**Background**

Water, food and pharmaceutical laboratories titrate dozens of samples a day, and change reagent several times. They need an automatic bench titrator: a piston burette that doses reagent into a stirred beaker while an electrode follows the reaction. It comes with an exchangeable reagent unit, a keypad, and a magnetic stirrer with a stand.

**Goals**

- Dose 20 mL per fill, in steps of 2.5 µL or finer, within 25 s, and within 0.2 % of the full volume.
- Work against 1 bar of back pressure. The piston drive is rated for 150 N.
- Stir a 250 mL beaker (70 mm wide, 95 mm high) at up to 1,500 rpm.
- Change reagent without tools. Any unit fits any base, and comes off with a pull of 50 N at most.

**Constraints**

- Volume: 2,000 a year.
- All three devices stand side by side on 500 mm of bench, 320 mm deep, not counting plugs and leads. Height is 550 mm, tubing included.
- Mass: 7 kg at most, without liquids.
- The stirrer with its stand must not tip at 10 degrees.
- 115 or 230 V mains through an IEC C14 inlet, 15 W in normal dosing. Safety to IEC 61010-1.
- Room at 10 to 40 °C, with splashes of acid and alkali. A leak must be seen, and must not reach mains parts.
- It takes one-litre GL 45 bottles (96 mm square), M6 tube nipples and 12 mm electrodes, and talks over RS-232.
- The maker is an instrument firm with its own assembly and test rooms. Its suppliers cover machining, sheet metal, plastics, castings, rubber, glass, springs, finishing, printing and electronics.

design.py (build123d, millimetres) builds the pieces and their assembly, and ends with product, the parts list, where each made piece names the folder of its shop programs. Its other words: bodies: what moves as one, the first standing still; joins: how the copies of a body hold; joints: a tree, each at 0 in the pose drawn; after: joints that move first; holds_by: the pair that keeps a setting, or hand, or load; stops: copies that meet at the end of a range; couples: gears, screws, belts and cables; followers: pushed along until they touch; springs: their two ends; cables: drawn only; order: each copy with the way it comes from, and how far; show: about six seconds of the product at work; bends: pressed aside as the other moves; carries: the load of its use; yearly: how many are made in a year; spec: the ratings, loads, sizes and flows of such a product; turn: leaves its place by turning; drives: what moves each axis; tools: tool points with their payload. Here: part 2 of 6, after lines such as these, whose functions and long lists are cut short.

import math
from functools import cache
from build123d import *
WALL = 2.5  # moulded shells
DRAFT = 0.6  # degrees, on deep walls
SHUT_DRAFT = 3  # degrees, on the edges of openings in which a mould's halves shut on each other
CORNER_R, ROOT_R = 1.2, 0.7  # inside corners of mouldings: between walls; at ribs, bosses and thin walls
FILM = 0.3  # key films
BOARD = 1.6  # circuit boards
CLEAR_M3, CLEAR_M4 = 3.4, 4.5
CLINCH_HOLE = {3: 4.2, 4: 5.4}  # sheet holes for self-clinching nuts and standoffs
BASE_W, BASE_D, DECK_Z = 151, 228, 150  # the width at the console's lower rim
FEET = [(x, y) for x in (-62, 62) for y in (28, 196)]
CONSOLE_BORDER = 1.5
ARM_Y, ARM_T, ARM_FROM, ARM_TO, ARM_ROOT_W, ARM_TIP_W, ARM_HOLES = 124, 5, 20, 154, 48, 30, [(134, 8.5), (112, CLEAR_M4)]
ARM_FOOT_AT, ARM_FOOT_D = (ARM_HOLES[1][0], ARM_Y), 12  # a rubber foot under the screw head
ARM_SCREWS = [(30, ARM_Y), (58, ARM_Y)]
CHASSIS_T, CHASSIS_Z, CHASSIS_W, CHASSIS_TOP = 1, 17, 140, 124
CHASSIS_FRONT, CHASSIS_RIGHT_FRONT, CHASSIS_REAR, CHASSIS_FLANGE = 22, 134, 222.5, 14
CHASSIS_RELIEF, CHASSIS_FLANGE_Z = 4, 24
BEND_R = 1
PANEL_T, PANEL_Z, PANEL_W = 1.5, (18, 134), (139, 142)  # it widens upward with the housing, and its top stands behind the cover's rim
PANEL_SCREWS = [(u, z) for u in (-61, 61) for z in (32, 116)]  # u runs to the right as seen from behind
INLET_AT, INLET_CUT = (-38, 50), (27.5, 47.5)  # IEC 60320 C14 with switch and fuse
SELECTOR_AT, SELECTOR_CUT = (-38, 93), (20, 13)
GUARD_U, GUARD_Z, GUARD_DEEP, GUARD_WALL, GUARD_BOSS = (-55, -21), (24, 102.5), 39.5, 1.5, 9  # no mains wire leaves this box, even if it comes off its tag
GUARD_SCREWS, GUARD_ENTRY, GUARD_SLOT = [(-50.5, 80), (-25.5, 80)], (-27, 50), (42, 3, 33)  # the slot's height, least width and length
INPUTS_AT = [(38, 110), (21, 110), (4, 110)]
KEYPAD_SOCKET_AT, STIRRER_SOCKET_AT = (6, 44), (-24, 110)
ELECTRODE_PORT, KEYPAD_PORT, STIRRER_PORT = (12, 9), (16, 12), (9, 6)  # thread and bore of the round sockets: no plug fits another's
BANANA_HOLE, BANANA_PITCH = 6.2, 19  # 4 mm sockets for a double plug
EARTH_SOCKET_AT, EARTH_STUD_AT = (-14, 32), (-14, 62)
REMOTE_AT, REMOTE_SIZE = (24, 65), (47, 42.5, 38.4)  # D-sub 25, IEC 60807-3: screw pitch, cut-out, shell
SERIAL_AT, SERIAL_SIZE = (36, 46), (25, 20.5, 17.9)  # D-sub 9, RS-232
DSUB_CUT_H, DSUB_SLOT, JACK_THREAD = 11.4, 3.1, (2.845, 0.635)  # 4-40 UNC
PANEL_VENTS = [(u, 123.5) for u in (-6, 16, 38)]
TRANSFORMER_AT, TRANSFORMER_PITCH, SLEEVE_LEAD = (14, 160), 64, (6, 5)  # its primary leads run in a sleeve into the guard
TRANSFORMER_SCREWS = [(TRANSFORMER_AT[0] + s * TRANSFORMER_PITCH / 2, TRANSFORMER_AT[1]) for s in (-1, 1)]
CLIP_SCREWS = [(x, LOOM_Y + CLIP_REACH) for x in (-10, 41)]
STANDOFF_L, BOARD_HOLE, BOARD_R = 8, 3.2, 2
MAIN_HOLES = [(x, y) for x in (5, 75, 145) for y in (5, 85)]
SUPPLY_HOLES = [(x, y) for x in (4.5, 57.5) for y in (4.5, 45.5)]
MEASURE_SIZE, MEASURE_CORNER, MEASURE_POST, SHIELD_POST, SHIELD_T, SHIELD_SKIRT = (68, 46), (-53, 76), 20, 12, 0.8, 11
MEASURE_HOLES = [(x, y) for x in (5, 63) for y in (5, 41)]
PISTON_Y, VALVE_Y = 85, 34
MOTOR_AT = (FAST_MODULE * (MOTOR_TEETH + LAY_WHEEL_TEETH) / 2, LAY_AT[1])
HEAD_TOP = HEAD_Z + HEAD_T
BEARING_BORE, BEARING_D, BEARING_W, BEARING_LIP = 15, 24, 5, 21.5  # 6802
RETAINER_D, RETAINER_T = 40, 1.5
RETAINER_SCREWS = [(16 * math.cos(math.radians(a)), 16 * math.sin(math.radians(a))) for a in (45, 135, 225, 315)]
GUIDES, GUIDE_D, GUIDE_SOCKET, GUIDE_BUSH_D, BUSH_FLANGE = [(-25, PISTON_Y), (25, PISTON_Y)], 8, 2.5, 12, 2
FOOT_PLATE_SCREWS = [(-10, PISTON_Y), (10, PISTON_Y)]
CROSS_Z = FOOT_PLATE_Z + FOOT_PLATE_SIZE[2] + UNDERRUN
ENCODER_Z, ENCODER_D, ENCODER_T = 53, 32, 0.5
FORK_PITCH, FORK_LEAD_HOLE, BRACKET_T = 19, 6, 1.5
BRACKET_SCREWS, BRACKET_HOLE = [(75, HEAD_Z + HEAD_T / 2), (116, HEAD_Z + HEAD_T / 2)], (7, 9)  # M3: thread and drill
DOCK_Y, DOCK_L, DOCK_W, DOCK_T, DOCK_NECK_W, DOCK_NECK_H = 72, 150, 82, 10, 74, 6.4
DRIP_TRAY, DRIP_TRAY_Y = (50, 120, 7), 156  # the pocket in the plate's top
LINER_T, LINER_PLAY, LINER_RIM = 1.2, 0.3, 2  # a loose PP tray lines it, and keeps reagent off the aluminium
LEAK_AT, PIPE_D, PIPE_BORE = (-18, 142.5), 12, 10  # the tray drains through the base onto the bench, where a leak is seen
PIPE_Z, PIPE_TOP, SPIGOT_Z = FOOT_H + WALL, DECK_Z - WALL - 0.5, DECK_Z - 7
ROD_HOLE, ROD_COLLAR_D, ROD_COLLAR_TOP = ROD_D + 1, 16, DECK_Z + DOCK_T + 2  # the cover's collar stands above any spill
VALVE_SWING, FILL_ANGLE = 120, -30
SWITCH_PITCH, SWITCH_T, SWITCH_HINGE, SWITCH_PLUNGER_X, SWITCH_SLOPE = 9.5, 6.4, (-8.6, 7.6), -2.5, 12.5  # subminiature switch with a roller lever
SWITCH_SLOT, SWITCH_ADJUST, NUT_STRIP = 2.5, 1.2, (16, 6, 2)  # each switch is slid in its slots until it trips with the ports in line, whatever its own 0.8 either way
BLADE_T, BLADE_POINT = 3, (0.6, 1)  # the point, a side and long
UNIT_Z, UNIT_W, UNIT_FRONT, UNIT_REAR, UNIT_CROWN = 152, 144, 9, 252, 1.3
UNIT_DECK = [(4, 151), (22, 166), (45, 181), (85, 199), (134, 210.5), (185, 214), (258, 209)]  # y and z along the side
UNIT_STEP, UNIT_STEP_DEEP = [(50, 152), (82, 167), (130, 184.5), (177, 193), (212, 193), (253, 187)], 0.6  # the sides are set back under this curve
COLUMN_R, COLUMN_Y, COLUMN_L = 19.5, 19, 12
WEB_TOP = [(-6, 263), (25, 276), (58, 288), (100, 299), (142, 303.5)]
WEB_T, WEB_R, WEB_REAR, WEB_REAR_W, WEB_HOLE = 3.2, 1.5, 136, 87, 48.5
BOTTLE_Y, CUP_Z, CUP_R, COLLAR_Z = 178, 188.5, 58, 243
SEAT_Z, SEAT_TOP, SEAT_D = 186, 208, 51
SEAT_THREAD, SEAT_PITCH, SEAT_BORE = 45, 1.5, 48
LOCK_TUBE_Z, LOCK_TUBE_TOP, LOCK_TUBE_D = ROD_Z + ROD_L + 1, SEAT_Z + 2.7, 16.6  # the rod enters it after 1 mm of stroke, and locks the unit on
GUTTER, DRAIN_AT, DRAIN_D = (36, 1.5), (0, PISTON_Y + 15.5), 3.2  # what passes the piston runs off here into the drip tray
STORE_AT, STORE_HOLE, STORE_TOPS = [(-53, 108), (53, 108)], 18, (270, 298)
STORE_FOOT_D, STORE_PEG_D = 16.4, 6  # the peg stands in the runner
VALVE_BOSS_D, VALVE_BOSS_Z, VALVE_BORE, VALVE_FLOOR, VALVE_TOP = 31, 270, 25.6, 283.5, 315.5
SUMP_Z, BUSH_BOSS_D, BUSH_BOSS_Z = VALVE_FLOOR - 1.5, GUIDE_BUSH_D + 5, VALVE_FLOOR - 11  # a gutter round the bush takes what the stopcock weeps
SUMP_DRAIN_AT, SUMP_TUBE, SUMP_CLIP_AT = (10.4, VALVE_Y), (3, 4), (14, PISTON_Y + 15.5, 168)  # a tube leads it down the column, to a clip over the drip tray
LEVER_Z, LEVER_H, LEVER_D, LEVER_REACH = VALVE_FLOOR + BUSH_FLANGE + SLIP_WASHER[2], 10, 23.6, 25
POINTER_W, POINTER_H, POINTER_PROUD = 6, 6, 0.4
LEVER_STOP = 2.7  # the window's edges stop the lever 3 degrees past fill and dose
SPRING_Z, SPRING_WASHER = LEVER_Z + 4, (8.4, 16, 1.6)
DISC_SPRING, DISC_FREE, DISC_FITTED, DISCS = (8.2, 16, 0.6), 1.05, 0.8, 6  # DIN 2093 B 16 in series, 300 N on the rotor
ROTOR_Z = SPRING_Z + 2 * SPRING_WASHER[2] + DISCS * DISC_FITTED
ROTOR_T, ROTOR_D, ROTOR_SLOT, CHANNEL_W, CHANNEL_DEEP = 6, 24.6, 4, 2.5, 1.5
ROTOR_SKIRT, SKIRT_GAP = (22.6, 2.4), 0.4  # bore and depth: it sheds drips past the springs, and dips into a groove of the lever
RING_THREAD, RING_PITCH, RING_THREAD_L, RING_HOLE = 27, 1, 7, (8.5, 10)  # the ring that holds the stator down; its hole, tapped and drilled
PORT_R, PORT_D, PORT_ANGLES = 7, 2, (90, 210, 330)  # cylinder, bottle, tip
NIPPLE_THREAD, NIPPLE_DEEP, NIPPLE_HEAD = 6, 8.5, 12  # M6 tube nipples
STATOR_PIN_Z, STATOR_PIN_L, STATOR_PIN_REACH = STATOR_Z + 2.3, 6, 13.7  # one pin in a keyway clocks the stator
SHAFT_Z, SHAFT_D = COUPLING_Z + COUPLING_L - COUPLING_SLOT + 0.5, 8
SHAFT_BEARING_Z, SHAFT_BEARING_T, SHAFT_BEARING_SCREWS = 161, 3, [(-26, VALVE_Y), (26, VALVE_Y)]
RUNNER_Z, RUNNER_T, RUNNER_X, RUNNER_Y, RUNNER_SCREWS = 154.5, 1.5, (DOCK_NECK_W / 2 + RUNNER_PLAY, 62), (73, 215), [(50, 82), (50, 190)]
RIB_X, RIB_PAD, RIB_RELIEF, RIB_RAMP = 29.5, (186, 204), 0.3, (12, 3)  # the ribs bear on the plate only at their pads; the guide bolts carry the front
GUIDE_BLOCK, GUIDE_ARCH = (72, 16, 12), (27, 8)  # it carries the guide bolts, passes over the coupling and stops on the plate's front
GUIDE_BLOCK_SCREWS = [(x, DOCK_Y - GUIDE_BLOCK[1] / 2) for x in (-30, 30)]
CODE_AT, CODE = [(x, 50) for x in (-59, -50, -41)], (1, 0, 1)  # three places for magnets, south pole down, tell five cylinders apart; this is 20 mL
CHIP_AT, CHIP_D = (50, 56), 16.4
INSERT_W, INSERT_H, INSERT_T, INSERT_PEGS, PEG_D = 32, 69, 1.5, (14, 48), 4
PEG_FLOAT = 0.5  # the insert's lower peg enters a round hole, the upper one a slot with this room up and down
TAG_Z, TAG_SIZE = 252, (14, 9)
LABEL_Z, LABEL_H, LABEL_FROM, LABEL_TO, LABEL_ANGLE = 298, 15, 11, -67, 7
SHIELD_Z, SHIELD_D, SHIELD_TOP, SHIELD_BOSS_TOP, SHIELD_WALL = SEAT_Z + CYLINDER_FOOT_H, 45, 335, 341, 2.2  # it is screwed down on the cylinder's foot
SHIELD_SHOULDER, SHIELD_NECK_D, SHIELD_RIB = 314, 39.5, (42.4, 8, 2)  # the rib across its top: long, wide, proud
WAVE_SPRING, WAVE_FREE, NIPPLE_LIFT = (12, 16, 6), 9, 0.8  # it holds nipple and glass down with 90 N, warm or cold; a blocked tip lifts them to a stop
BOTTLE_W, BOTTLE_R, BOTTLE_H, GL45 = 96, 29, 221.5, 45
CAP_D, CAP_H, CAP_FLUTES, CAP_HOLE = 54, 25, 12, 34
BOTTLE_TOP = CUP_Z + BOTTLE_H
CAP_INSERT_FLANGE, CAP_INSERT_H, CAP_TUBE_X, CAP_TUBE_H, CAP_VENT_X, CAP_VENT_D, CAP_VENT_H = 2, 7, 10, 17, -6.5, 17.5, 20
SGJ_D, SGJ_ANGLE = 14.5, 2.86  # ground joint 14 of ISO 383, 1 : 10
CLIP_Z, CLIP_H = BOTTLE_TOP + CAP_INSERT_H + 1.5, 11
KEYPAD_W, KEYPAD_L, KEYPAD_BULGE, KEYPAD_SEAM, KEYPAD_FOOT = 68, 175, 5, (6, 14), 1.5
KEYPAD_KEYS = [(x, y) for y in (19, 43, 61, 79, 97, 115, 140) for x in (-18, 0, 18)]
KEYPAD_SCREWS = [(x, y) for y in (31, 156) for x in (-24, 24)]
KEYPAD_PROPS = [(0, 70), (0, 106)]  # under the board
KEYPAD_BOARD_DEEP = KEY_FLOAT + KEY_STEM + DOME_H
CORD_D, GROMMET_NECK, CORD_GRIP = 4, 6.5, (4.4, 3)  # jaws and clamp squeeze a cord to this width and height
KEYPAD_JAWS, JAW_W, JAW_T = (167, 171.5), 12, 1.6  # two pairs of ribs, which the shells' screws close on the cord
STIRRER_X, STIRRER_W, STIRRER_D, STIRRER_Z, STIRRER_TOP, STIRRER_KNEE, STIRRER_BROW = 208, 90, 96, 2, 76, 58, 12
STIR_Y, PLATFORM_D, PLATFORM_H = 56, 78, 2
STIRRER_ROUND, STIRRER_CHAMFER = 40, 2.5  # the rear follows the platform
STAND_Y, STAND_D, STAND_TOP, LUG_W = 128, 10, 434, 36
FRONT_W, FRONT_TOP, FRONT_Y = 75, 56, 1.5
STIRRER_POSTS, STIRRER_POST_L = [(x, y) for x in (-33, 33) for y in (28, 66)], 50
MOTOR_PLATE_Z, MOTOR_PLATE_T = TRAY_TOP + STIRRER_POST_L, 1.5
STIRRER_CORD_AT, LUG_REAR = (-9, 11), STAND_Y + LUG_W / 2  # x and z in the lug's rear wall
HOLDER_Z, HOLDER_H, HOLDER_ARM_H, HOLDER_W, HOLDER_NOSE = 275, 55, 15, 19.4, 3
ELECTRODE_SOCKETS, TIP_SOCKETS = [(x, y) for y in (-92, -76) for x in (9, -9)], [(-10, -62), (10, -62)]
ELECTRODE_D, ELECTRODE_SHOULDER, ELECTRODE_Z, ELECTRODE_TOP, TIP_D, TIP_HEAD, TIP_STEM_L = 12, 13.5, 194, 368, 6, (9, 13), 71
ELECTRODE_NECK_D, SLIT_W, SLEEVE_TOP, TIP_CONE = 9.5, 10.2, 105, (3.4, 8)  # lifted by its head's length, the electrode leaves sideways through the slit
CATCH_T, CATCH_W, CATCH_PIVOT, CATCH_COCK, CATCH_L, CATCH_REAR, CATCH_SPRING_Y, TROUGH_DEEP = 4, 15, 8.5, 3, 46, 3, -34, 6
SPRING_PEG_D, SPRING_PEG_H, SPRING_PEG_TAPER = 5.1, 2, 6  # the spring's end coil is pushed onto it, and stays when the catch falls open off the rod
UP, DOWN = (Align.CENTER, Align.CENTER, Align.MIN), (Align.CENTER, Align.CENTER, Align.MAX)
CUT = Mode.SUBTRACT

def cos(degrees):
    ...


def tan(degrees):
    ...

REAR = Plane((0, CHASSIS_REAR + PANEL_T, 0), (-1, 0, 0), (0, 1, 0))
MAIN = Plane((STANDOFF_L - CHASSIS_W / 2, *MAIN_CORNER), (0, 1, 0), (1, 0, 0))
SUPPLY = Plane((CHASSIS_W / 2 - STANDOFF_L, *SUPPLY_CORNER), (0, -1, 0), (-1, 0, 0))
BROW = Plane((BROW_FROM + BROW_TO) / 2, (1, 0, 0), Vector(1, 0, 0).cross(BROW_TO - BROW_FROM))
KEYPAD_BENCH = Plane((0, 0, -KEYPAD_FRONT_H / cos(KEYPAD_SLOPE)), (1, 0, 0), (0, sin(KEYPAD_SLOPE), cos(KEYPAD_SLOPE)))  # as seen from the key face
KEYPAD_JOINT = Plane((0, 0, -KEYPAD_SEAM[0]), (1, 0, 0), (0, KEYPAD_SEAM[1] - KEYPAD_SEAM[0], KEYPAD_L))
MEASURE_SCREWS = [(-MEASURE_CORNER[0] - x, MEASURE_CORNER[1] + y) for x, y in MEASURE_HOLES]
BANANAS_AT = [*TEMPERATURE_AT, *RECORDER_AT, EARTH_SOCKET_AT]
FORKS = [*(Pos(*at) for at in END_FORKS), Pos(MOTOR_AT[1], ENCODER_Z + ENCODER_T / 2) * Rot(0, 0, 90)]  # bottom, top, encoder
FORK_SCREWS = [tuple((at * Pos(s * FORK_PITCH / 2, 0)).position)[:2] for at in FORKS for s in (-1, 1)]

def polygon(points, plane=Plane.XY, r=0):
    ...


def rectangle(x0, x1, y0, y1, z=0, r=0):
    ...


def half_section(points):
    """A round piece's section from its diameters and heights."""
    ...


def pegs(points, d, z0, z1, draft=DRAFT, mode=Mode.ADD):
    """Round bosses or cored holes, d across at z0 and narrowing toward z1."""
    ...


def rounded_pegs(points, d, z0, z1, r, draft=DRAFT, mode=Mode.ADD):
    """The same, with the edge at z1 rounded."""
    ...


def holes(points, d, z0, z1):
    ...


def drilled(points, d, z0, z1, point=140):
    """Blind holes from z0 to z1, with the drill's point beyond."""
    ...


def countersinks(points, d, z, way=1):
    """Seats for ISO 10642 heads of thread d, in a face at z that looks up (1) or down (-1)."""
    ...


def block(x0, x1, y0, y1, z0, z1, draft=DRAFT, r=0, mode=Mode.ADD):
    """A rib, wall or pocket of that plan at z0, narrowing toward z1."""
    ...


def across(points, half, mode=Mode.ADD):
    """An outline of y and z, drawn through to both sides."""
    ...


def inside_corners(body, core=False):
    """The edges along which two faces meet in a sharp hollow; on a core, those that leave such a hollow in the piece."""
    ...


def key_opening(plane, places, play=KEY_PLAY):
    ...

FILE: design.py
def make_drip_tray():
    (w, l, deep), top = DRIP_TRAY, DECK_Z + DOCK_T
    floor = top - deep

    def plan(more):
        return -w / 2 - more, w / 2 + more, DRIP_TRAY_Y - l / 2 - more, DRIP_TRAY_Y + l / 2 + more

    with BuildPart() as tray:
        block(*plan(-LINER_PLAY), top, floor, 1.5, 8 - LINER_PLAY)
        block(*plan(LINER_RIM), top, top + LINER_T, 1.5, 8 + LINER_RIM)
        block(*plan(-LINER_PLAY - LINER_T), top + LINER_T, floor + LINER_T, 1.5, 8 - LINER_PLAY - LINER_T, CUT)
        pegs([LEAK_AT], PIPE_BORE - 0.6, floor, SPIGOT_Z, 1)
        pegs([LEAK_AT], PIPE_BORE - 0.6 - 2 * LINER_T, floor + LINER_T, SPIGOT_Z, 1, CUT)
    return tray.part


def make_drain_pipe():
    return make_ring(PIPE_BORE, PIPE_D, PIPE_TOP - PIPE_Z)


def earth_slot():
    """The earth lead leaves the mains guard here."""
    z, wide, long = GUARD_SLOT
    half = wide / 2 + long * tan(SHUT_DRAFT)
    block(GUARD_U[1] - 5, GUARD_U[1] + 4, z - half, z + half, 0, -long, SHUT_DRAFT)


def make_mains_guard():
    """A box behind the rear panel round all mains terminals, from the panel's inner face.."""
    (u0, u1), (z0, z1), wall = GUARD_U, GUARD_Z, GUARD_WALL
    with BuildPart() as guard:
        block(u0, u1, z0, z1, 0, -GUARD_DEEP, r=3)
        with BuildPart(mode=CUT):
            block(u0 + wall, u1 - wall, z0 + wall, z1 - wall, 0, wall - GUARD_DEEP, r=3 - wall)
            for (u, z), way in zip(GUARD_SCREWS, (-1, 1)):  # the screws stay outside the room, in bosses at the foot of two channels
                block(*sorted((u - way * 3.8, u + way * 10)), z - 3.8, z + 3.8, -GUARD_DEEP, 0, r=3.6, mode=CUT)
        fillet(inside_corners(guard), ROOT_R)
        for (u, z), way in zip(GUARD_SCREWS, (-1, 1)):
            block(*sorted((u - way * 2.3, u + way * 10)), z - 2.3, z + 2.3, -GUARD_DEEP, -GUARD_BOSS, r=2.2, mode=CUT)
        pegs(GUARD_SCREWS, 2.45, 0, -GUARD_BOSS, mode=CUT)
        pegs([GUARD_ENTRY], SLEEVE_LEAD[0] + 0.6, wall - GUARD_DEEP, -GUARD_DEEP, 1, CUT)
        with BuildPart(mode=CUT):
            earth_slot()
    return guard.part


def make_stand_arm():
    with BuildPart() as arm:
        extrude(polygon([(ARM_FROM, -ARM_ROOT_W / 2), (ARM_TO, -ARM_TIP_W / 2), (ARM_TO, ARM_TIP_W / 2), (ARM_FROM, ARM_ROOT_W / 2)], r=4), ARM_T)
        for x, d in ARM_HOLES:
            holes([(x, 0)], d, 0, ARM_T)
        holes([(x, 0) for x, y in ARM_SCREWS], CLEAR_M4, 0, ARM_T)
        countersinks([(x, 0) for x, y in ARM_SCREWS], 4, 0, -1)
        countersinks([(ARM_FOOT_AT[0], 0)], 4, ARM_T)
    return arm.part


# Exchange unit

def arch(points, drop, crown, floor, half=80):
    """A body under the curve through points (y, z), lowered by drop; its top falls by crown from the middle to x = half."""
    sections = []
    for x in (-half, 0, half):
        line = []
        for k, (y, z) in enumerate(points):
            (y0, z0), (y1, z1) = points[max(k - 1, 0)], points[min(k + 1, len(points) - 1)]
            line.append((y, z - drop * math.hypot(1, (z1 - z0) / (y1 - y0)) + (0 if x else crown)))
        with BuildSketch(Plane.YZ.offset(x)) as section:
            with BuildLine():
                Spline(*line)
                Polyline(line[-1], (line[-1][0], floor), (line[0][0], floor), line[0])
            make_face()
        sections.append(section.sketch)
    with BuildPart() as body:
        loft(sections, ruled=True)
    return body.part


def wedge(inset, low=UNIT_Z):
    """The unit's wedge, or the room in it."""
    grow = (UNIT_Z - low) * tan(DRAFT)
    with BuildPart() as body:
        block(inset - UNIT_W / 2 - grow, UNIT_W / 2 - inset + grow, UNIT_FRONT + inset - grow, UNIT_REAR - inset + grow, low, 220)
        add(arch(UNIT_DECK, inset, UNIT_CROWN, 120), mode=Mode.INTERSECT)
    return body.part


def column(inset, drop):
    with BuildPart() as body:
        with BuildSketch(Plane.XY.offset(UNIT_Z)):
            with Locations((0, COLUMN_Y + COLUMN_L / 2)):
                SlotCenterToCenter(COLUMN_L, 2 * (COLUMN_R - inset), rotation=90)
        extrude(amount=145, taper=DRAFT)
        add(arch(WEB_TOP, drop, 0, 120), mode=Mode.INTERSECT)
    return body.part


def under_web(half=100):
    """The web's underside rises toward both sides, for draft."""
    return arch(WEB_TOP, WEB_T - half * tan(1), -half * tan(1), 120, half)


def lever_window():
    rear, front = VALVE_Y - LEVER_STOP, VALVE_Y - 17
    with BuildPart() as body:
        across([(rear, LEVER_Z - 0.3), (rear, LEVER_Z + LEVER_H + 0.3), (front, LEVER_Z + LEVER_H + 0.6), (front, LEVER_Z - 0.6)], 17)
    return body.part


def side_steps():
    with BuildPart() as steps:
        with BuildSketch(Plane.YZ):
            with BuildLine():
                Spline(*UNIT_STEP)
                Polyline(UNIT_STEP[-1], (UNIT_STEP[-1][0], UNIT_Z), UNIT_STEP[0])
            make_face()
        extrude(amount=UNIT_W, both=True)
        block(UNIT_STEP_DEEP - UNIT_W / 2, UNIT_W / 2 - UNIT_STEP_DEEP, 0, UNIT_REAR + 10, UNIT_Z, 220, mode=CUT)
    return steps.part


def dock_ribs():
    """Their ramps lift a unit that is pushed along the deck onto the docking plate."""
    (pad_from, pad_to), (ramp_l, ramp_h), level = RIB_PAD, RIB_RAMP, DECK_Z + DOCK_T
    end, block_top = pad_to + ramp_l, UNIT_Z + GUIDE_BLOCK[2]
    with BuildPart() as ribs:
        for x in (-RIB_X, RIB_X):
            block(x - 1.3, x + 1.3, DOCK_Y - 4, end, 212, level)
        across([(DOCK_Y - 5, level), (DOCK_Y - 5, block_top + 0.5), (DOCK_Y + 0.5, block_top + 0.5), (DOCK_Y + 1, level + RIB_RELIEF), (pad_from - 3, level + RIB_RELIEF), (pad_from, level)], UNIT_W, CUT)
        across([(pad_to, level), (end, level), (end, level + ramp_h)], UNIT_W, CUT)
    return ribs.part


def sump():
    valve = [(0, VALVE_Y)]
    with BuildPart() as gutter:
        pegs(valve, VALVE_BORE - 2 * (VALVE_TOP - VALVE_FLOOR) * tan(DRAFT), VALVE_FLOOR, SUMP_Z)
        pegs(valve, BUSH_BOSS_D, SUMP_Z, VALVE_FLOOR, 5, CUT)
    return gutter.part


def tube_clip():
    """A fork under the cylinder's seat, into which the sump's tube is pushed."""
    x, y, z = SUMP_CLIP_AT
    with BuildPart() as clip:
        block(x - 4.4, x + 4.4, y - 1.1, y + 1.1, SEAT_Z - 2, z - 3)
        block(x - SUMP_TUBE[1] / 2 + 0.1, x + SUMP_TUBE[1] / 2 - 0.1, y - 2, y + 2, z - 3, z + SUMP_TUBE[1] / 2, mode=CUT)
    return clip.part


def dock_opening():
    """The unit slides on over the docking plate and the two couplings."""
    block(-DOCK_W / 2 - 3, DOCK_W / 2 + 3, UNIT_REAR - 10, UNIT_REAR + 5, UNIT_Z, 200, SHUT_DRAFT)


def column_front(z):
    return Plane((0, COLUMN_Y - COLUMN_R + (z - UNIT_Z) * tan(DRAFT), z), (1, 0, 0), (0, -1, 0))


def round_core(core, r, above=UNIT_Z + 0.1):
    fillet(inside_corners(core, True).filter_by(lambda edge: edge.center().Z > above), r)


@cache
def make_unit_body(finished=True):
    bottle, seat, valve = [(0, BOTTLE_Y)], [(0, PISTON_Y)], [(0, VALVE_Y)]
    runner_bosses = [(s * x, y) for x, y in RUNNER_SCREWS for s in (-1, 1)]
    runner_top, block_top, high = RUNNER_Z + RUNNER_T, UNIT_Z + GUIDE_BLOCK[2], WEB_TOP[-1][1] + 2
    with BuildPart(mode=Mode.PRIVATE) as web:  # from the column's top to the wall round the bottle
        neck = COLUMN_R - (WEB_TOP[1][1] - UNIT_Z) * tan(DRAFT) - 0.3
        extrude(polygon([(-neck, COLUMN_Y), (neck, COLUMN_Y), (WEB_REAR_W / 2, WEB_REAR), (-WEB_REAR_W / 2, WEB_REAR)], Plane.XY.offset(250)), 60)
        add(under_web(), mode=CUT)
    with BuildPart(mode=Mode.PRIVATE) as upper:
        pegs(bottle, 2 * (CUP_R + 4), 200, high)
        across([(WEB_REAR + 2, COLLAR_Z), (260, COLLAR_Z), (260, high), (WEB_REAR + 0.8, high)], 80, CUT)
        add(web.part)
        add(column(0, -3))
        add(arch(WEB_TOP, 0, 0, 120) + Pos(0, 200, 180) * Box(160, 116, 2 * (COLLAR_Z + 1 - 180)), mode=Mode.INTERSECT)
    with BuildPart(mode=Mode.PRIVATE) as shaft:  # the room in the column
        add(column(WALL, WEB_T))
        rounded_pegs(valve, 24.6, 262, SUMP_Z - WALL, ROOT_R, 1)
        round_core(shaft, WEB_R)
        pegs(valve, BUSH_BOSS_D, VALVE_FLOOR, BUSH_BOSS_Z, 1, CUT)
        pegs([SUMP_DRAIN_AT], SUMP_TUBE[1] + 4, VALVE_FLOOR, BUSH_BOSS_Z, 1, CUT)
    with BuildPart(mode=Mode.PRIVATE) as room:  # the core's shape: what is cut from it stays as ribs and bosses
        add(wedge(WALL))
        rounded_pegs(bottle, 2 * (CUP_R + WALL) + 1, 216, CUP_Z - WALL, CORNER_R + WALL, mode=CUT)
        with Locations(Pos(0, PISTON_Y) * Rot(0, 0, 180)):
            pegs([(0, 0)], SEAT_D + 1.6, SEAT_TOP, SEAT_Z - 3, mode=CUT)
        round_core(room, CORNER_R)
        add(dock_ribs(), mode=CUT)
        add(tube_clip(), mode=CUT)
        pegs(STORE_AT, STORE_HOLE + 4.6, 208, 175, mode=CUT)
        pegs(seat, LOCK_TUBE_D + 0.4, SEAT_Z, LOCK_TUBE_Z, mode=CUT)
        pegs([DRAIN_AT], DRAIN_D + 3, SEAT_Z, LOCK_TUBE_Z, mode=CUT)
        for x, y in runner_bosses:
            top = 200 if y < BOTTLE_Y - CUP_R else CUP_Z
            pegs([(x, y)], 8.6, top, runner_top, mode=CUT)
        pegs(SHAFT_BEARING_SCREWS, 6.4, 180, SHAFT_BEARING_Z + SHAFT_BEARING_T, mode=CUT)
        block(CODE_AT[0][0] - 5, CODE_AT[-1][0] + 5, CODE_AT[0][1] - 5, CODE_AT[0][1] + 5, 192, UNIT_Z + 1, r=4.5, mode=CUT)
        pegs([CHIP_AT], CHIP_D + 4.4, 194, UNIT_Z + 1, mode=CUT)
        round_core(room, ROOT_R, block_top + 1)
        pegs(GUIDE_BLOCK_SCREWS, 11, 196, block_top, mode=CUT)
        add(shaft.part)
        dock_opening()
    with BuildPart(mode=Mode.PRIVATE) as cored:
        pegs(runner_bosses, 4, runner_top, 198, mode=Mode.ADD)
        pegs(SHAFT_BEARING_SCREWS, 2.4, SHAFT_BEARING_Z + SHAFT_BEARING_T, 176)
        pegs(GUIDE_BLOCK_SCREWS, 5, block_top, 196)
        pegs(CODE_AT, 6.15, UNIT_Z + 1, 192)
        pegs([CHIP_AT], CHIP_D + 0.2, UNIT_Z + 1, 194)
        add(wedge(WALL - 0.3), mode=Mode.INTERSECT)
        pegs(bottle, 2 * CUP_R, CUP_Z - WALL + 0.3, 220, 0, CUT)
    with BuildPart() as unit:
        add(wedge(0))
        add(upper.part)
        pegs(seat, SEAT_D + 1, SEAT_Z - 1, SEAT_TOP, 1)
        pegs(valve, VALVE_BOSS_D + 1.5, VALVE_BOSS_Z, VALVE_TOP, 1)
        fillet(inside_corners(unit).filter_by(lambda edge: abs(edge.center().Z - VALVE_BOSS_Z) > 0.01), WEB_R)
        add(room.part, mode=CUT)
        add(cored.part, mode=CUT)
        rounded_pegs(bottle, 2 * (CUP_R + (high - CUP_Z) * tan(DRAFT)), high, CUP_Z, CORNER_R, mode=CUT)
        for side in (-1, 1):  # notches in the collar
            with Locations(Pos(0, BOTTLE_Y) * Rot(0, 0, side * 45) * Pos(0, CUP_R + 2, COLLAR_Z - 18)):
                Wedge(13, 20, 12, -0.6, -0.6, 13.6, 12.6, rotation=(90, 0, 0), align=(Align.CENTER, Align.MIN, Align.CENTER), mode=CUT)
        rounded_pegs(seat, SEAT_BORE, SEAT_TOP, SEAT_Z, ROOT_R, mode=CUT)
        pegs(seat, LOCK_TUBE_D, SEAT_Z, LOCK_TUBE_TOP)
        pegs(seat, ROD_HOLE + 0.3, LOCK_TUBE_Z, LOCK_TUBE_TOP, mode=CUT)
        pegs([DRAIN_AT], DRAIN_D, LOCK_TUBE_Z, SEAT_Z, mode=CUT)
        add(side_steps(), mode=CUT)
        pegs(seat, WEB_HOLE + 0.4, high, 280, mode=CUT)
        pegs(STORE_AT, STORE_HOLE + 0.6, 175, 212, mode=CUT)
        pegs(valve, VALVE_BORE, VALVE_TOP, VALVE_FLOOR, mode=CUT)
        add(sump(), mode=CUT)
        pegs([SUMP_DRAIN_AT], SUMP_TUBE[1] + 0.04, BUSH_BOSS_Z, BUSH_BOSS_Z + 6, mode=CUT)
        pegs([SUMP_DRAIN_AT], SUMP_TUBE[0], BUSH_BOSS_Z + 6, SUMP_Z, mode=CUT)
        pegs(valve, GUIDE_BUSH_D - 0.5, VALVE_FLOOR, BUSH_BOSS_Z, 1, CUT)
        add(lever_window(), mode=CUT)
        block(-1.2, 1.2, VALVE_Y - STATOR_PIN_REACH - 0.35, VALVE_Y, VALVE_TOP, STATOR_PIN_Z - 1.5, mode=CUT)  # keyway
        if finished:
            holes(valve, GUIDE_BUSH_D, BUSH_BOSS_Z, VALVE_FLOOR)
            holes(valve, RING_THREAD, VALVE_TOP, VALVE_TOP - RING_HOLE[0])  # M27 x 1
            drilled(valve, RING_THREAD - RING_PITCH, VALVE_TOP, VALVE_TOP - RING_HOLE[1], 118)
        with Locations(column_front(UNIT_Z + INSERT_PEGS[0])):
            holes([(0, 0)], PEG_D, -WALL - 1, 1)
        with BuildSketch(column_front(UNIT_Z + INSERT_PEGS[1]).offset(1)):
            SlotCenterToCenter(2 * PEG_FLOAT, PEG_D, rotation=90)
        extrude(amount=-WALL - 2, mode=CUT)
        with BuildSketch(column_front(TAG_Z).offset(0.6)):  # pad for the cylinder size
            RectangleRounded(*TAG_SIZE, 1)
        extrude(amount=-2.6)
    return unit.part


def make_column_insert():
    with BuildPart() as insert:
        pegs([(0, COLUMN_R)], 2 * (COLUMN_R + INSERT_T), 0, INSERT_H + 1)
        pegs([(0, COLUMN_R)], 2 * COLUMN_R + 0.04, 0, INSERT_H + 1, mode=CUT)
        with BuildSketch(Plane.XZ.offset(-COLUMN_R)):
            Ellipse(INSERT_W / 2, INSERT_H)
        extrude(amount=COLUMN_R + 3, mode=Mode.INTERSECT)
        for z in INSERT_PEGS:
            with Locations(Pos(0, z * tan(DRAFT) - 0.6, z) * Rot(-90, 0, 0)):
                Cylinder(PEG_D / 2 - 0.05, 3.4, align=UP)
                Cylinder(0.9, 3.4, align=UP, mode=CUT)
    return insert.part


SHIELD_THREAD_L = SEAT_TOP + 0.5 - SHIELD_Z


def make_light_shield(finished=True):
    shoulder, top, here = SHIELD_SHOULDER - SHIELD_Z, SHIELD_TOP - SHIELD_Z, [(0, 0)]
    with BuildPart() as shield:
        start = SHIELD_THREAD_L * finished
        pegs(here, SHIELD_D + 2 * (SHIELD_THREAD_L - start) * tan(DRAFT), start, shoulder)
        chamfer(shield.edges().sort_by(Axis.Z)[-1], 1.2)
        pegs(here, SHIELD_NECK_D, shoulder, top)
        fillet(shield.edges().sort_by(Axis.Z)[-1], 1.5)
        if finished:
            pegs(here, SEAT_THREAD, 0, SHIELD_THREAD_L, 0)  # M45 x 1.5
        pegs(here, 21, top, SHIELD_BOSS_TOP - SHIELD_Z, 3)
        fillet(inside_corners(shield).sort_by(Axis.Z)[-1], ROOT_R)
        for wall, low, mode in ((0, 2, Mode.ADD), (SHIELD_WALL, 2 + SHIELD_WALL + CORNER_R, CUT)):  # a hollow rib, for the key that screws it in
            half_l, half_w = SHIELD_RIB[0] / 2 - wall, SHIELD_RIB[1] / 2 - wall
            block(-half_l, half_l, -half_w, half_w, shoulder - low, top + SHIELD_RIB[2] - wall, r=3.5 - wall, mode=mode)
        rounded_pegs(here, SHIELD_D - 2 * SHIELD_WALL, 0, shoulder - 2 - SHIELD_WALL, CORNER_R, mode=CUT)
        rounded_pegs(here, SHIELD_NECK_D - 2 * SHIELD_WALL, shoulder - 2 - SHIELD_WALL, top - SHIELD_WALL, CORNER_R, mode=CUT)
        pegs(here, WAVE_SPRING[1] + 0.6, top - SHIELD_WALL, SHIELD_BOSS_TOP - SHIELD_Z - SHIELD_WALL, 1, CUT)
        holes(here, 10.4, top, SHIELD_BOSS_TOP - SHIELD_Z)
    return shield.part


def storage_tube(top):
    length, here = top - RUNNER_Z - RUNNER_T, [(0, 0)]
    mouth = STORE_FOOT_D + 2 * (length - 1.5) * tan(DRAFT)
    with BuildPart() as tube:
        pegs(here, mouth, length - 1.5, 0)
        pegs(here, mouth + 3, length - 1.5, length)
        pegs(here, STORE_PEG_D, 0, -RUNNER_T, 2)
        pegs(here, mouth - 2.6, length, 1.5, mode=CUT)
    return tube.part


def make_short_storage_tube():
    return storage_tube(STORE_TOPS[0])


def make_long_storage_tube():
    return storage_tube(STORE_TOPS[1])


def lever_pointer():
    """A raised triangle on the hub, a quarter turn from the handle."""
    with BuildPart() as pointer:
        pegs([(0, 0)], LEVER_D + 2 * POINTER_PROUD, 0, POINTER_H, 1)
        extrude(polygon([(-POINTER_W / 2, 0), (POINTER_W / 2, 0), (0, POINTER_H)], Plane.XZ.offset(LEVER_D / 2 - 1)), 3, mode=Mode.INTERSECT)
    return pointer.part


def make_valve_lever():
    seat, here = SPRING_Z - LEVER_Z, [(0, 0)]
    with BuildPart() as lever:
        pegs(here, LEVER_D, 0, LEVER_H, 1)
        extrude(polygon([(10, -3.5), (LEVER_REACH, -1.2), (LEVER_REACH, 1.2), (10, 3.5)]), LEVER_H, taper=1)
        pegs(here, LEVER_D - 4, LEVER_H, seat, 1, CUT)
        with PolarLocations(DISC_SPRING[1] / 2 + 1.75, 6):  # ribs that centre the disc springs
            pegs(here, 3.2, seat, LEVER_H, 1)
        pegs(here, LEVER_D - 4, 0, seat - 2, 1, CUT)
        extrude(polygon([(13.5, -1.3), (18.5, -0.6), (18.5, 0.6), (13.5, 1.3)]), LEVER_H - 4, taper=1, mode=CUT)
        pegs(here, SHAFT_D + 5, seat - 2, 0, 1)
        with BuildSketch():
            Circle(SHAFT_D / 2 + 0.1)
            Rectangle(2 * SHAFT_D, BLADE_T + 0.2, rotation=90 - FILL_ANGLE, mode=Mode.INTERSECT)
        extrude(amount=seat, taper=DRAFT, mode=CUT)
        floor, inner, outer = ROTOR_Z - ROTOR_SKIRT[1] - SKIRT_GAP - LEVER_Z, ROTOR_SKIRT[0] - 2 * SKIRT_GAP, ROTOR_D + 2 * SKIRT_GAP
        revolve(half_section([(inner, floor), (outer, floor), (outer + 0.4, LEVER_H), (inner - 0.1, LEVER_H)]), Axis.Z, mode=CUT)
        add(lever_pointer())
    return lever.part


def make_label_holder():
    ring = VALVE_BOSS_D / 2 + 0.75 - (LABEL_Z - VALVE_BOSS_Z) * tan(1)
    face = -ring - 2
    with BuildPart(mode=Mode.PRIVATE) as plan:
        with BuildSketch(Plane.XY.offset(LABEL_H)):
            Circle(ring + 2.1)
            with Locations((face + 0.5, LABEL_TO + 1), (face + 0.5, LABEL_FROM - 1)):
                Circle(1)
            make_hull()
        extrude(amount=-LABEL_H, taper=1)
        block(face - 3.6, face + 1, LABEL_TO, LABEL_FROM, LABEL_H, 0)
    with BuildPart() as holder:
        pegs([(0, 0)], 2 * ring + 3.6, LABEL_H, 0, 1)
        block(face - 5, face + 1, LABEL_TO - 1, 2 * ring, LABEL_H, 0)
        fillet(inside_corners(holder), CORNER_R)
        extrude(rectangle(face - 8, 2 * ring, LABEL_TO - 4, 3 * ring, LABEL_H), -1.6)
        fillet(inside_corners(holder), ROOT_R)
        add(plan.part, mode=Mode.INTERSECT)
        with BuildPart(mode=CUT) as pockets:
            block(face - 2.2, face - 0.6, LABEL_TO + 1.5, LABEL_FROM - 1.5, LABEL_H, 4)  # for the paper label
            block(face - 2.1, face - 0.7, LABEL_TO + 1.5, LABEL_FROM - 1.5, 0, 2.5)
            fillet(pockets.edges().filter_by_position(Axis.Z, 1, LABEL_H - 1), 0.6)
        pegs([(0, 0)], 2 * ring - 0.04, 0, LABEL_H, 1, CUT)
    return holder.part


def make_cap_insert(finished=True):
    here, tube, vent = [(0, 0)], [(CAP_TUBE_X, 0)], [(CAP_VENT_X, 0)]
    with BuildPart() as insert:
        Cylinder(GL45 / 2 - 1, CAP_INSERT_FLANGE, align=UP)
        pegs(here, CAP_HOLE - 0.6, CAP_INSERT_FLANGE, CAP_INSERT_H, 1)
        pegs(here, CAP_HOLE - 4.6, 0, CAP_INSERT_H - 2, 1, CUT)
        pegs(vent, CAP_VENT_D, CAP_INSERT_H, CAP_VENT_H)
        pegs(vent, SGJ_D, CAP_VENT_H, CAP_INSERT_H - 2, SGJ_ANGLE, CUT)  # SGJ 14 socket for a drying tube
        pegs(tube, 10.4, CAP_INSERT_H, CAP_TUBE_H)
        pegs(tube, NIPPLE_THREAD - 0.9, CAP_TUBE_H, CAP_TUBE_H - NIPPLE_DEEP, mode=CUT)
        if finished:
            holes(tube, NIPPLE_THREAD, CAP_TUBE_H, CAP_TUBE_H - NIPPLE_DEEP + 1.5)  # M6
        pegs(tube, 6, CAP_INSERT_H - 2, 0, 1)
        pegs(tube, 3.04, 0, CAP_INSERT_H, mode=CUT)
        holes(tube, PORT_D, CAP_INSERT_H, CAP_TUBE_H)
    return insert.part


def clip_slot(grow=0):
    """The gap between the clip's two jaws."""
    with BuildPart() as slot:
        with BuildSketch(Plane.XZ.offset(12 + grow)):
            with Locations((5, 0)):
                SlotOverall(42 + 2 * grow * tan(1), CLIP_H - 4 + 2 * grow * tan(1))
        extrude(amount=-24 - 2 * grow, taper=1)
    return slot.part


def make_cap_clip():
    bore = CAP_VENT_D - 2 * (CLIP_Z + CLIP_H / 2 - BOTTLE_TOP - CAP_INSERT_H) * tan(DRAFT) - 0.06
    with BuildPart() as clip:
        with BuildSketch(Plane.XZ):
            with Locations((-6, 0)):
                SlotOverall(25, CLIP_H)
            with Locations((0, 0)):
                Rectangle(13, CLIP_H)
        extrude(amount=12, both=True)
        with BuildSketch() as plan:
            Circle(bore / 2 + 2)
            with Locations((-12, 0)):
                Rectangle(16, 8)
        with BuildPart(mode=Mode.INTERSECT):
            extrude(plan.sketch, CLIP_H / 2, both=True, taper=1)
        holes([(0, 0)], bore, -CLIP_H, CLIP_H)
        add(clip_slot(), mode=CUT)
    return clip.part

# Keypad, built from its key face

def keypad_plan(inset, z=0):
    half, r = KEYPAD_W / 2 - inset, max(4 - inset, 1.5)
    with BuildSketch(Plane.XY.offset(z)) as sketch:
        with BuildLine():
            Polyline((-half, KEYPAD_L - inset), (-half, inset), (half, inset), (half, KEYPAD_L - inset))
            ThreePointArc((half, KEYPAD_L - inset), (0, KEYPAD_L + KEYPAD_BULGE - inset), (-half, KEYPAD_L - inset))
        make_face()
        fillet(sketch.vertices(), r)
    return sketch.sketch


KEYPAD_CORD = Plane((0, KEYPAD_L + KEYPAD_BULGE, -KEYPAD_SEAM[1] - (KEYPAD_SEAM[1] - KEYPAD_SEAM[0]) * KEYPAD_BULGE / KEYPAD_L), (-1, 0, 0), (0, 1, 0))


def cord_grip():
    """The opening between the jaws, half in each shell."""
    with BuildSketch(Plane(KEYPAD_JOINT.from_local_coords((0, KEYPAD_JAWS[0] - JAW_T)), (1, 0, 0), -KEYPAD_JOINT.y_dir)) as opening:
        SlotOverall(*CORD_GRIP)
    return opening.sketch


def keypad_jaws(root, tip):
    for y in KEYPAD_JAWS:
        block(-JAW_W / 2, JAW_W / 2, y - JAW_T / 2, y + JAW_T / 2, root, tip)


def keypad_cord_hole():
    with Locations(KEYPAD_CORD):
        holes([(0, 0)], GROMMET_NECK, -5, 2)
    extrude(cord_grip(), KEYPAD_JAWS[0] - KEYPAD_JAWS[1] - 2 * JAW_T, mode=CUT)


def make_keypad_top():
    deep = KEYPAD_SEAM[1] + 2
    with BuildPart() as top:
        extrude(keypad_plan(0, -deep), deep, taper=1)
        fillet(top.faces().sort_by(Axis.Z)[-1].edges(), 0.8)
        extrude(keypad_plan(2, -deep), deep - WALL, taper=1, mode=CUT)
        fillet(inside_corners(top), CORNER_R)
        keypad_jaws(-WALL, -deep)
        split(bisect_by=KEYPAD_JOINT, keep=Keep.TOP)
        pegs(KEYPAD_SCREWS, 5, -WALL, -KEYPAD_BOARD_DEEP, 1)
        pegs(KEYPAD_SCREWS, 1.8, -KEYPAD_BOARD_DEEP, -1.2, mode=CUT)
        extrude(key_opening(Plane.XY, KEYPAD_KEYS), -WALL, mode=CUT)
        keypad_cord_hole()
    return top.part


KEYPAD_SCREW_SEAT = KEYPAD_BOARD_DEEP + BOARD + 2.2


def make_keypad_bottom():
    under = -KEYPAD_BOARD_DEEP - BOARD
    with BuildPart(mode=Mode.PRIVATE) as room:
        extrude(keypad_plan(2, -4), -30, taper=1)
        split(bisect_by=KEYPAD_BENCH.offset(KEYPAD_FOOT + 1.8), keep=Keep.TOP)
    with BuildPart() as bottom:
        extrude(keypad_plan(0, -4), -30, taper=1)
        add(room.part, mode=CUT)
        fillet(inside_corners(bottom), CORNER_R)
        keypad_jaws(-29, -KEYPAD_SEAM[0])
        split(bisect_by=KEYPAD_JOINT, keep=Keep.BOTTOM)
        pegs(KEYPAD_SCREWS, 7.6, under, -34, -1)
        pegs(KEYPAD_PROPS, 3, under, -34, -DRAFT)
        split(bisect_by=KEYPAD_BENCH.offset(KEYPAD_FOOT), keep=Keep.TOP)
        holes(KEYPAD_SCREWS, 2.4, -KEYPAD_SCREW_SEAT, under)
        pegs(KEYPAD_SCREWS, 4.6, -KEYPAD_SCREW_SEAT, -34, -1, CUT)
        keypad_cord_hole()
    return bottom.part


def make_keypad_film():
    with BuildPart() as film:
        extrude(keypad_plan(CONSOLE_BORDER), FILM)
        extrude(key_opening(Plane.XY, KEYPAD_KEYS), FILM, mode=CUT)
    return film.part


# Stirrer and stand

def stirrer_plan(inset, z, front=None):
    half, front = STIRRER_W / 2 - inset, front or inset
    with BuildSketch(Plane.XY.offset(z)) as plan:
        add(rectangle(-half, half, front, STIRRER_D - inset))
        fillet(plan.vertices().group_by(Axis.Y)[-1], STIRRER_ROUND - inset)
        if inset:
            fillet(plan.vertices().group_by(Axis.Y)[0], 2.5)
    return plan.sketch


def lug_plan(inset, z):
    half = LUG_W / 2 - inset
    return rectangle(-half, half, STIR_Y, LUG_REAR - inset, z, 3.5 if inset < 1 else 2.5)


def front_opening(play, low):
    half = lambda z: FRONT_W / 2 - play + (FRONT_TOP - z) * tan(DRAFT)
    return [(-half(low), low), (half(low), low), (half(FRONT_TOP - play), FRONT_TOP - play), (-half(FRONT_TOP - play), FRONT_TOP - play)]


def stirrer_block(inset, low=STIRRER_Z, mode=Mode.ADD):
    high = STIRRER_TOP - inset - low
    with BuildPart() as body:
        extrude(stirrer_plan(inset, low), high, taper=1)
        split(bisect_by=BROW.offset(-inset), keep=Keep.BOTTOM)
        if not inset:  # a chamfer runs up the front, over the brow and round the top
            sides = body.faces().filter_by(lambda f: f.normal_at().Y > -0.1 and abs(f.normal_at().Z) < 0.1)
            rim = [e for e in body.edges() if sum(e in f.edges() for f in sides) == 1 and e.center().Z > low + 1]
            chamfer(rim, STIRRER_CHAMFER)
        extrude(lug_plan(inset, low), high, taper=1)
        pegs([(0, STIR_Y)], PLATFORM_D - 2.4 * inset, STIRRER_TOP - inset, STIRRER_TOP + PLATFORM_H - inset, 20)
    add(body.part, mode=mode)


def cord_notch(y):
    r, high = GROMMET_NECK / 2, STIRRER_CORD_AT[1]
    lean = high * tan(SHUT_DRAFT)
    with BuildSketch(Plane.XZ.offset(-y)) as notch:
        with Locations(STIRRER_CORD_AT):
            Circle(r)
            Polygon((-r, 0), (-r - lean, -high), (r + lean, -high), (r, 0), align=None)
    return notch.sketch


def make_stirrer_housing():
    ceiling = STIRRER_TOP - WALL
    with BuildPart() as housing:
        stirrer_block(0)
        stirrer_block(WALL, mode=CUT)
        fillet(inside_corners(housing).filter_by_position(Axis.Z, STIRRER_Z, ceiling + 0.1), CORNER_R)
        extrude(polygon(front_opening(0, STIRRER_Z), Plane.XZ), -5, dir=(0, -1, 0), mode=CUT)
        pegs(STIRRER_POSTS, 8.2, STIRRER_TOP - 0.3, MOTOR_PLATE_Z + MOTOR_PLATE_T)
        pegs(STIRRER_POSTS, 4, MOTOR_PLATE_Z + MOTOR_PLATE_T, ceiling + 0.7, mode=CUT)
        pegs([(0, STAND_Y)], STAND_D + 5, ceiling, ceiling - 14)
        pegs([(0, STAND_Y)], STAND_D + 0.45, ceiling - 14, STIRRER_TOP, mode=CUT)
        extrude(cord_notch(LUG_REAR + 1), WALL + 2, mode=CUT)
    return housing.part


CATCH_PIVOT_Z = HOLDER_H - CATCH_T / 2 - 0.5


def make_electrode_holder(finished=True):
    arm, floor, here = HOLDER_H - HOLDER_ARM_H, HOLDER_H - TROUGH_DEEP, [(0, 0)]
    rear, front, tips = CATCH_PIVOT + 6, -11, TIP_SOCKETS[0][1]
    with BuildPart(mode=Mode.PRIVATE) as side:
        with BuildSketch(Plane.YZ) as outline:
            Polygon((rear + 1, HOLDER_NOSE), (rear + 1, HOLDER_H), (-110, HOLDER_H), (-110, arm), (front - 3, arm), (front, HOLDER_NOSE), align=None)
            fillet(outline.vertices().filter_by(lambda v: abs(v.X - front + 3) < 0.1), 12)
        extrude(amount=HOLDER_W, both=True)
    with BuildPart(mode=Mode.PRIVATE) as knee:  # cored from above
        block(2.4 - HOLDER_W / 2, HOLDER_W / 2 - 2.4, -26, -STAND_D / 2 - 2, floor, 6)
        across([(0, floor), (0, 6), (front + 1.6, 6), (front - 0.4, arm - 6), (front - 8, arm + 1.6), (-27, arm + 2.4), (-27, floor)], HOLDER_W, Mode.INTERSECT)
    with BuildPart() as holder:
        block(-HOLDER_W / 2, HOLDER_W / 2, tips - 3, rear, HOLDER_H, 0, r=3)
        block(2.4 - HOLDER_W / 2, HOLDER_W / 2 - 2.4, tips + 5.5, -28, arm, floor - 2, r=1.5, mode=CUT)
        block(2.6 - HOLDER_W / 2, HOLDER_W / 2 - 2.6, tips + 5.7, -CATCH_L - 3.2, arm, HOLDER_H - 2.4, r=1.5, mode=CUT)
        add(knee.part, mode=CUT)
        block(3 - HOLDER_W / 2, HOLDER_W / 2 - 3, STAND_D / 2 + 2.3, rear - 2.4, HOLDER_NOSE, floor - 2, r=1.2, mode=CUT)
        add(side.part, mode=Mode.INTERSECT)
        pegs(here, STAND_D + 4.4, HOLDER_NOSE, 0, 2)
        pegs(ELECTRODE_SOCKETS, ELECTRODE_D + 5.4, HOLDER_H, arm, 1)
        pegs(TIP_SOCKETS, TIP_D + 4.4, HOLDER_H, arm, 1)
        block(-2.5, 2.5, ELECTRODE_SOCKETS[0][1], ELECTRODE_SOCKETS[2][1], HOLDER_H, arm)
        block(-13, 13, tips - 11, tips - 2, HOLDER_H, arm)
        block(-4.6, 4.6, tips - 6, tips + 8, arm, HOLDER_H - 2.4, r=1.5, mode=CUT)
        pegs([(0, (ELECTRODE_SOCKETS[0][1] + ELECTRODE_SOCKETS[2][1]) / 2)], 6, arm, HOLDER_H - 2.4, 1, CUT)
        block(-CATCH_W / 2 - 0.3, CATCH_W / 2 + 0.3, -CATCH_L - 1, rear - 1.8, HOLDER_H, floor, 1, 1.5, CUT)  # trough for the catch
        pegs([(0, CATCH_SPRING_Y)], SPRING_PEG_D, floor, floor + SPRING_PEG_H, SPRING_PEG_TAPER)
        pegs(here, STAND_D + 0.62, 0, floor / 2, mode=CUT)
        pegs(here, STAND_D + 0.62, floor, floor / 2, mode=CUT)
        pegs(ELECTRODE_SOCKETS, ELECTRODE_D + 0.5, arm, HOLDER_H, mode=CUT)
        pegs(TIP_SOCKETS, TIP_D + 0.55, HOLDER_H, arm, mode=CUT)
        half = SLIT_W / 2 + HOLDER_ARM_H * tan(DRAFT)
        for x, y in ELECTRODE_SOCKETS:  # open at the side, for the electrode's neck and lead
            block(*sorted((x, x + math.copysign(ELECTRODE_D, x))), y - half, y + half, arm, HOLDER_H, mode=CUT)
        if finished:
            with Locations(Pos(0, CATCH_PIVOT, CATCH_PIVOT_Z) * Rot(0, 90, 0)):
                holes(here, 1.95, -HOLDER_W, HOLDER_W)
    return holder.part


def make_catch(finished=True):
    """About its pivot. The spring cocks it, so that the hole's edges bite the rod."""
    front, button, hole = -CATCH_L - CATCH_PIVOT, CATCH_SPRING_Y - CATCH_PIVOT, STAND_D / cos(CATCH_COCK) + CATCH_T * tan(CATCH_COCK)
    with BuildPart() as catch:
        block(-CATCH_W / 2, CATCH_W / 2, front, CATCH_REAR, -CATCH_T / 2, CATCH_T / 2, 1, 1.5)
        with BuildPart():
            block(0.1 - CATCH_W / 2, CATCH_W / 2 - 0.1, front + 0.1, front + 32, CATCH_T / 2, CATCH_T / 2 + 3.5, 2, 1.5)
            across([(front + 20, CATCH_T / 2 + 3.6), (front + 32, CATCH_T / 2 + 0.3), (front + 34, CATCH_T / 2 + 5)], CATCH_W, CUT)
        block(2 - CATCH_W / 2, CATCH_W / 2 - 2, front + 2, front + 21, -CATCH_T / 2, CATCH_T / 2 + 1.5, 1, 1, CUT)
        block(2.2 - CATCH_W / 2, CATCH_W / 2 - 2.2, front + 19, front + 29, -CATCH_T / 2, 1.2, 1, 1, CUT)
        pegs([(0, button)], 3.6, CATCH_T / 2 + 1.5, 0, 2)
        holes([(0, -CATCH_PIVOT / cos(CATCH_COCK))], hole, -CATCH_T, CATCH_T)
        if finished:
            with Locations(Rot(0, 90, 0)):
                holes([(0, 0)], 2.1, -CATCH_W, CATCH_W)
    return catch.part


# Sheet metal

CHASSIS_HOLES = [*((at, CLINCH_HOLE[3]) for at in FEET), *((at, CLINCH_HOLE[4]) for at in ARM_SCREWS + TRANSFORMER_SCREWS + CLIP_SCREWS), *((at, CLEAR_M4) for at in FOOT_PLATE_SCREWS), (LEAK_AT, PIPE_D + 2)]
CHASSIS_VENTS, VENT_SIZE = [(x, y) for x in (-16, -8, 0, 8, 16, 24) for y in (198,)], (4, 16)


def make_chassis():
    half, t, outer = CHASSIS_W / 2, CHASSIS_T, BEND_R + CHASSIS_T
    end = CHASSIS_REAR - CHASSIS_RELIEF
    with BuildPart() as chassis:
        with BuildSketch(Plane.XZ.offset(-CHASSIS_FRONT)) as trough:
            with Locations((0, CHASSIS_Z)):
                RectangleRounded(CHASSIS_W, 300, outer, align=(Align.CENTER, Align.MIN))
            with Locations((0, CHASSIS_Z + t)):
                RectangleRounded(CHASSIS_W - 2 * t, 300, BEND_R, align=(Align.CENTER, Align.MIN), mode=CUT)
        extrude(amount=CHASSIS_FRONT - end)
        extrude(rectangle(-half, half, 0, 300, CHASSIS_TOP), 300, mode=CUT)
        extrude(rectangle(half - outer - 1, half, 0, CHASSIS_RIGHT_FRONT, CHASSIS_Z), 300, mode=CUT)
        with BuildSketch(Plane.XY.offset(CHASSIS_FLANGE_Z)):  # flanges for the rear panel
            with Locations((0, CHASSIS_REAR)):
                RectangleRounded(CHASSIS_W, 40, outer, align=(Align.CENTER, Align.MAX))
            with Locations((0, CHASSIS_REAR - t)):
                RectangleRounded(CHASSIS_W - 2 * t, 38, BEND_R, align=(Align.CENTER, Align.MAX), mode=CUT)
                Rectangle(CHASSIS_W - 2 * CHASSIS_FLANGE, 10, mode=CUT)
            with Locations((0, end)):
                Rectangle(CHASSIS_W, 60, align=(Align.CENTER, Align.MAX), mode=CUT)
        extrude(amount=CHASSIS_TOP - CHASSIS_FLANGE_Z)
        for at, d in CHASSIS_HOLES:
            holes([at], d, CHASSIS_Z, CHASSIS_Z + t)
        with BuildSketch(Plane.XY.offset(CHASSIS_Z)):
            with Locations(*CHASSIS_VENTS):
                SlotOverall(VENT_SIZE[1], VENT_SIZE[0], rotation=90)
        extrude(amount=t, mode=CUT)
        for plane, places in ((MAIN, MAIN_HOLES), (SUPPLY, SUPPLY_HOLES)):
            with Locations(plane):
                holes(places, CLINCH_HOLE[3], -STANDOFF_L, 0)
        with Locations(REAR):
            holes(PANEL_SCREWS, CLINCH_HOLE[3], -PANEL_T - t, 0)
    return chassis.part


def make_rear_panel():
    with BuildPart() as panel:
        with BuildSketch():
            add(polygon([(s * PANEL_W[k] / 2, PANEL_Z[k]) for s, k in ((-1, 0), (1, 0), (1, 1), (-1, 1))], r=3))
            for at, size in ((INLET_AT, INLET_CUT), (SELECTOR_AT, SELECTOR_CUT)):
                with Locations(at):
                    RectangleRounded(*size, 1, mode=CUT)
            for at, (pitch, cut, shell) in ((REMOTE_AT, REMOTE_SIZE), (SERIAL_AT, SERIAL_SIZE)):
                with Locations(at):
                    RectangleRounded(cut, DSUB_CUT_H, 2, mode=CUT)
                    SlotCenterToCenter(pitch, DSUB_SLOT, mode=CUT)
            with Locations(*PANEL_VENTS):
                SlotOverall(18, 3, mode=CUT)
            sockets = [(places, d + 0.2) for places, (d, bore) in ((INPUTS_AT, ELECTRODE_PORT), ([KEYPAD_SOCKET_AT], KEYPAD_PORT), ([STIRRER_SOCKET_AT], STIRRER_PORT))]
            for places, d in (*sockets, (BANANAS_AT, BANANA_HOLE), (PANEL_SCREWS + MEASURE_SCREWS + GUARD_SCREWS, CLEAR_M3), ([EARTH_STUD_AT], 4)):
                with Locations(*places):
                    Circle(d / 2, mode=CUT)
        extrude(amount=-PANEL_T)
    return panel.part


def make_input_shield():
    w, h, outer = *MEASURE_SIZE, BEND_R + SHIELD_T
    with BuildPart() as shield:
        with BuildSketch(Plane.XZ):
            with Locations((w / 2, SHIELD_T)):
                RectangleRounded(w + 4, 60, outer, align=(Align.CENTER, Align.MAX))
            with Locations((w / 2, 0)):
                RectangleRounded(w + 4 - 2 * SHIELD_T, 60, BEND_R, align=(Align.CENTER, Align.MAX), mode=CUT)
            with Locations((w / 2, SHIELD_T - SHIELD_SKIRT)):
                Rectangle(2 * w, 100, align=(Align.CENTER, Align.MAX), mode=CUT)
        extrude(amount=-h)
        holes(MEASURE_HOLES, CLEAR_M3, 0, SHIELD_T)
    return shield.part


BRACKET_OUTLINE = [(PISTON_Y - 15, CROSS_Z - 5), (PISTON_Y + 15, CROSS_Z - 5), (MOTOR_AT[1] + 7, ENCODER_Z - 15), (MOTOR_AT[1] + 7, HEAD_TOP - 1), (PISTON_Y - 15, HEAD_TOP - 1)]


def make_sensor_bracket():
    with BuildPart() as bracket:
        extrude(polygon(BRACKET_OUTLINE, r=2), BRACKET_T)
        holes(BRACKET_SCREWS, CLEAR_M3, 0, BRACKET_T)
        holes(FORK_SCREWS, CLINCH_HOLE[3], 0, BRACKET_T)
        holes([tuple(at.position)[:2] for at in FORKS], FORK_LEAD_HOLE, 0, BRACKET_T)
    return bracket.part


def make_bearing_retainer():
    with BuildPart() as retainer:
        Cylinder(RETAINER_D / 2, RETAINER_T, align=UP)
        holes([(0, 0)], BEARING_LIP, 0, RETAINER_T)
        holes(RETAINER_SCREWS, CLEAR_M3, 0, RETAINER_T)
        for side in (-1, 1):  # flats clear the stop clips
            extrude(rectangle(side * 18, side * 25, -20, 20), RETAINER_T, mode=CUT)
    return retainer.part


NUT_STRIP_HOLES = [(0, s * SWITCH_PITCH / 2) for s in (-1, 1)]


@cache
def make_nut_strip():
    """It takes both screws of a microswitch, so that they are tightened from above."""
    long, wide, thick = NUT_STRIP
    with BuildPart() as strip:
        extrude(rectangle(-wide / 2, wide / 2, -long / 2, long / 2, r=1), thick)
        holes(NUT_STRIP_HOLES, 2, 0, thick)  # M2
    return strip.part
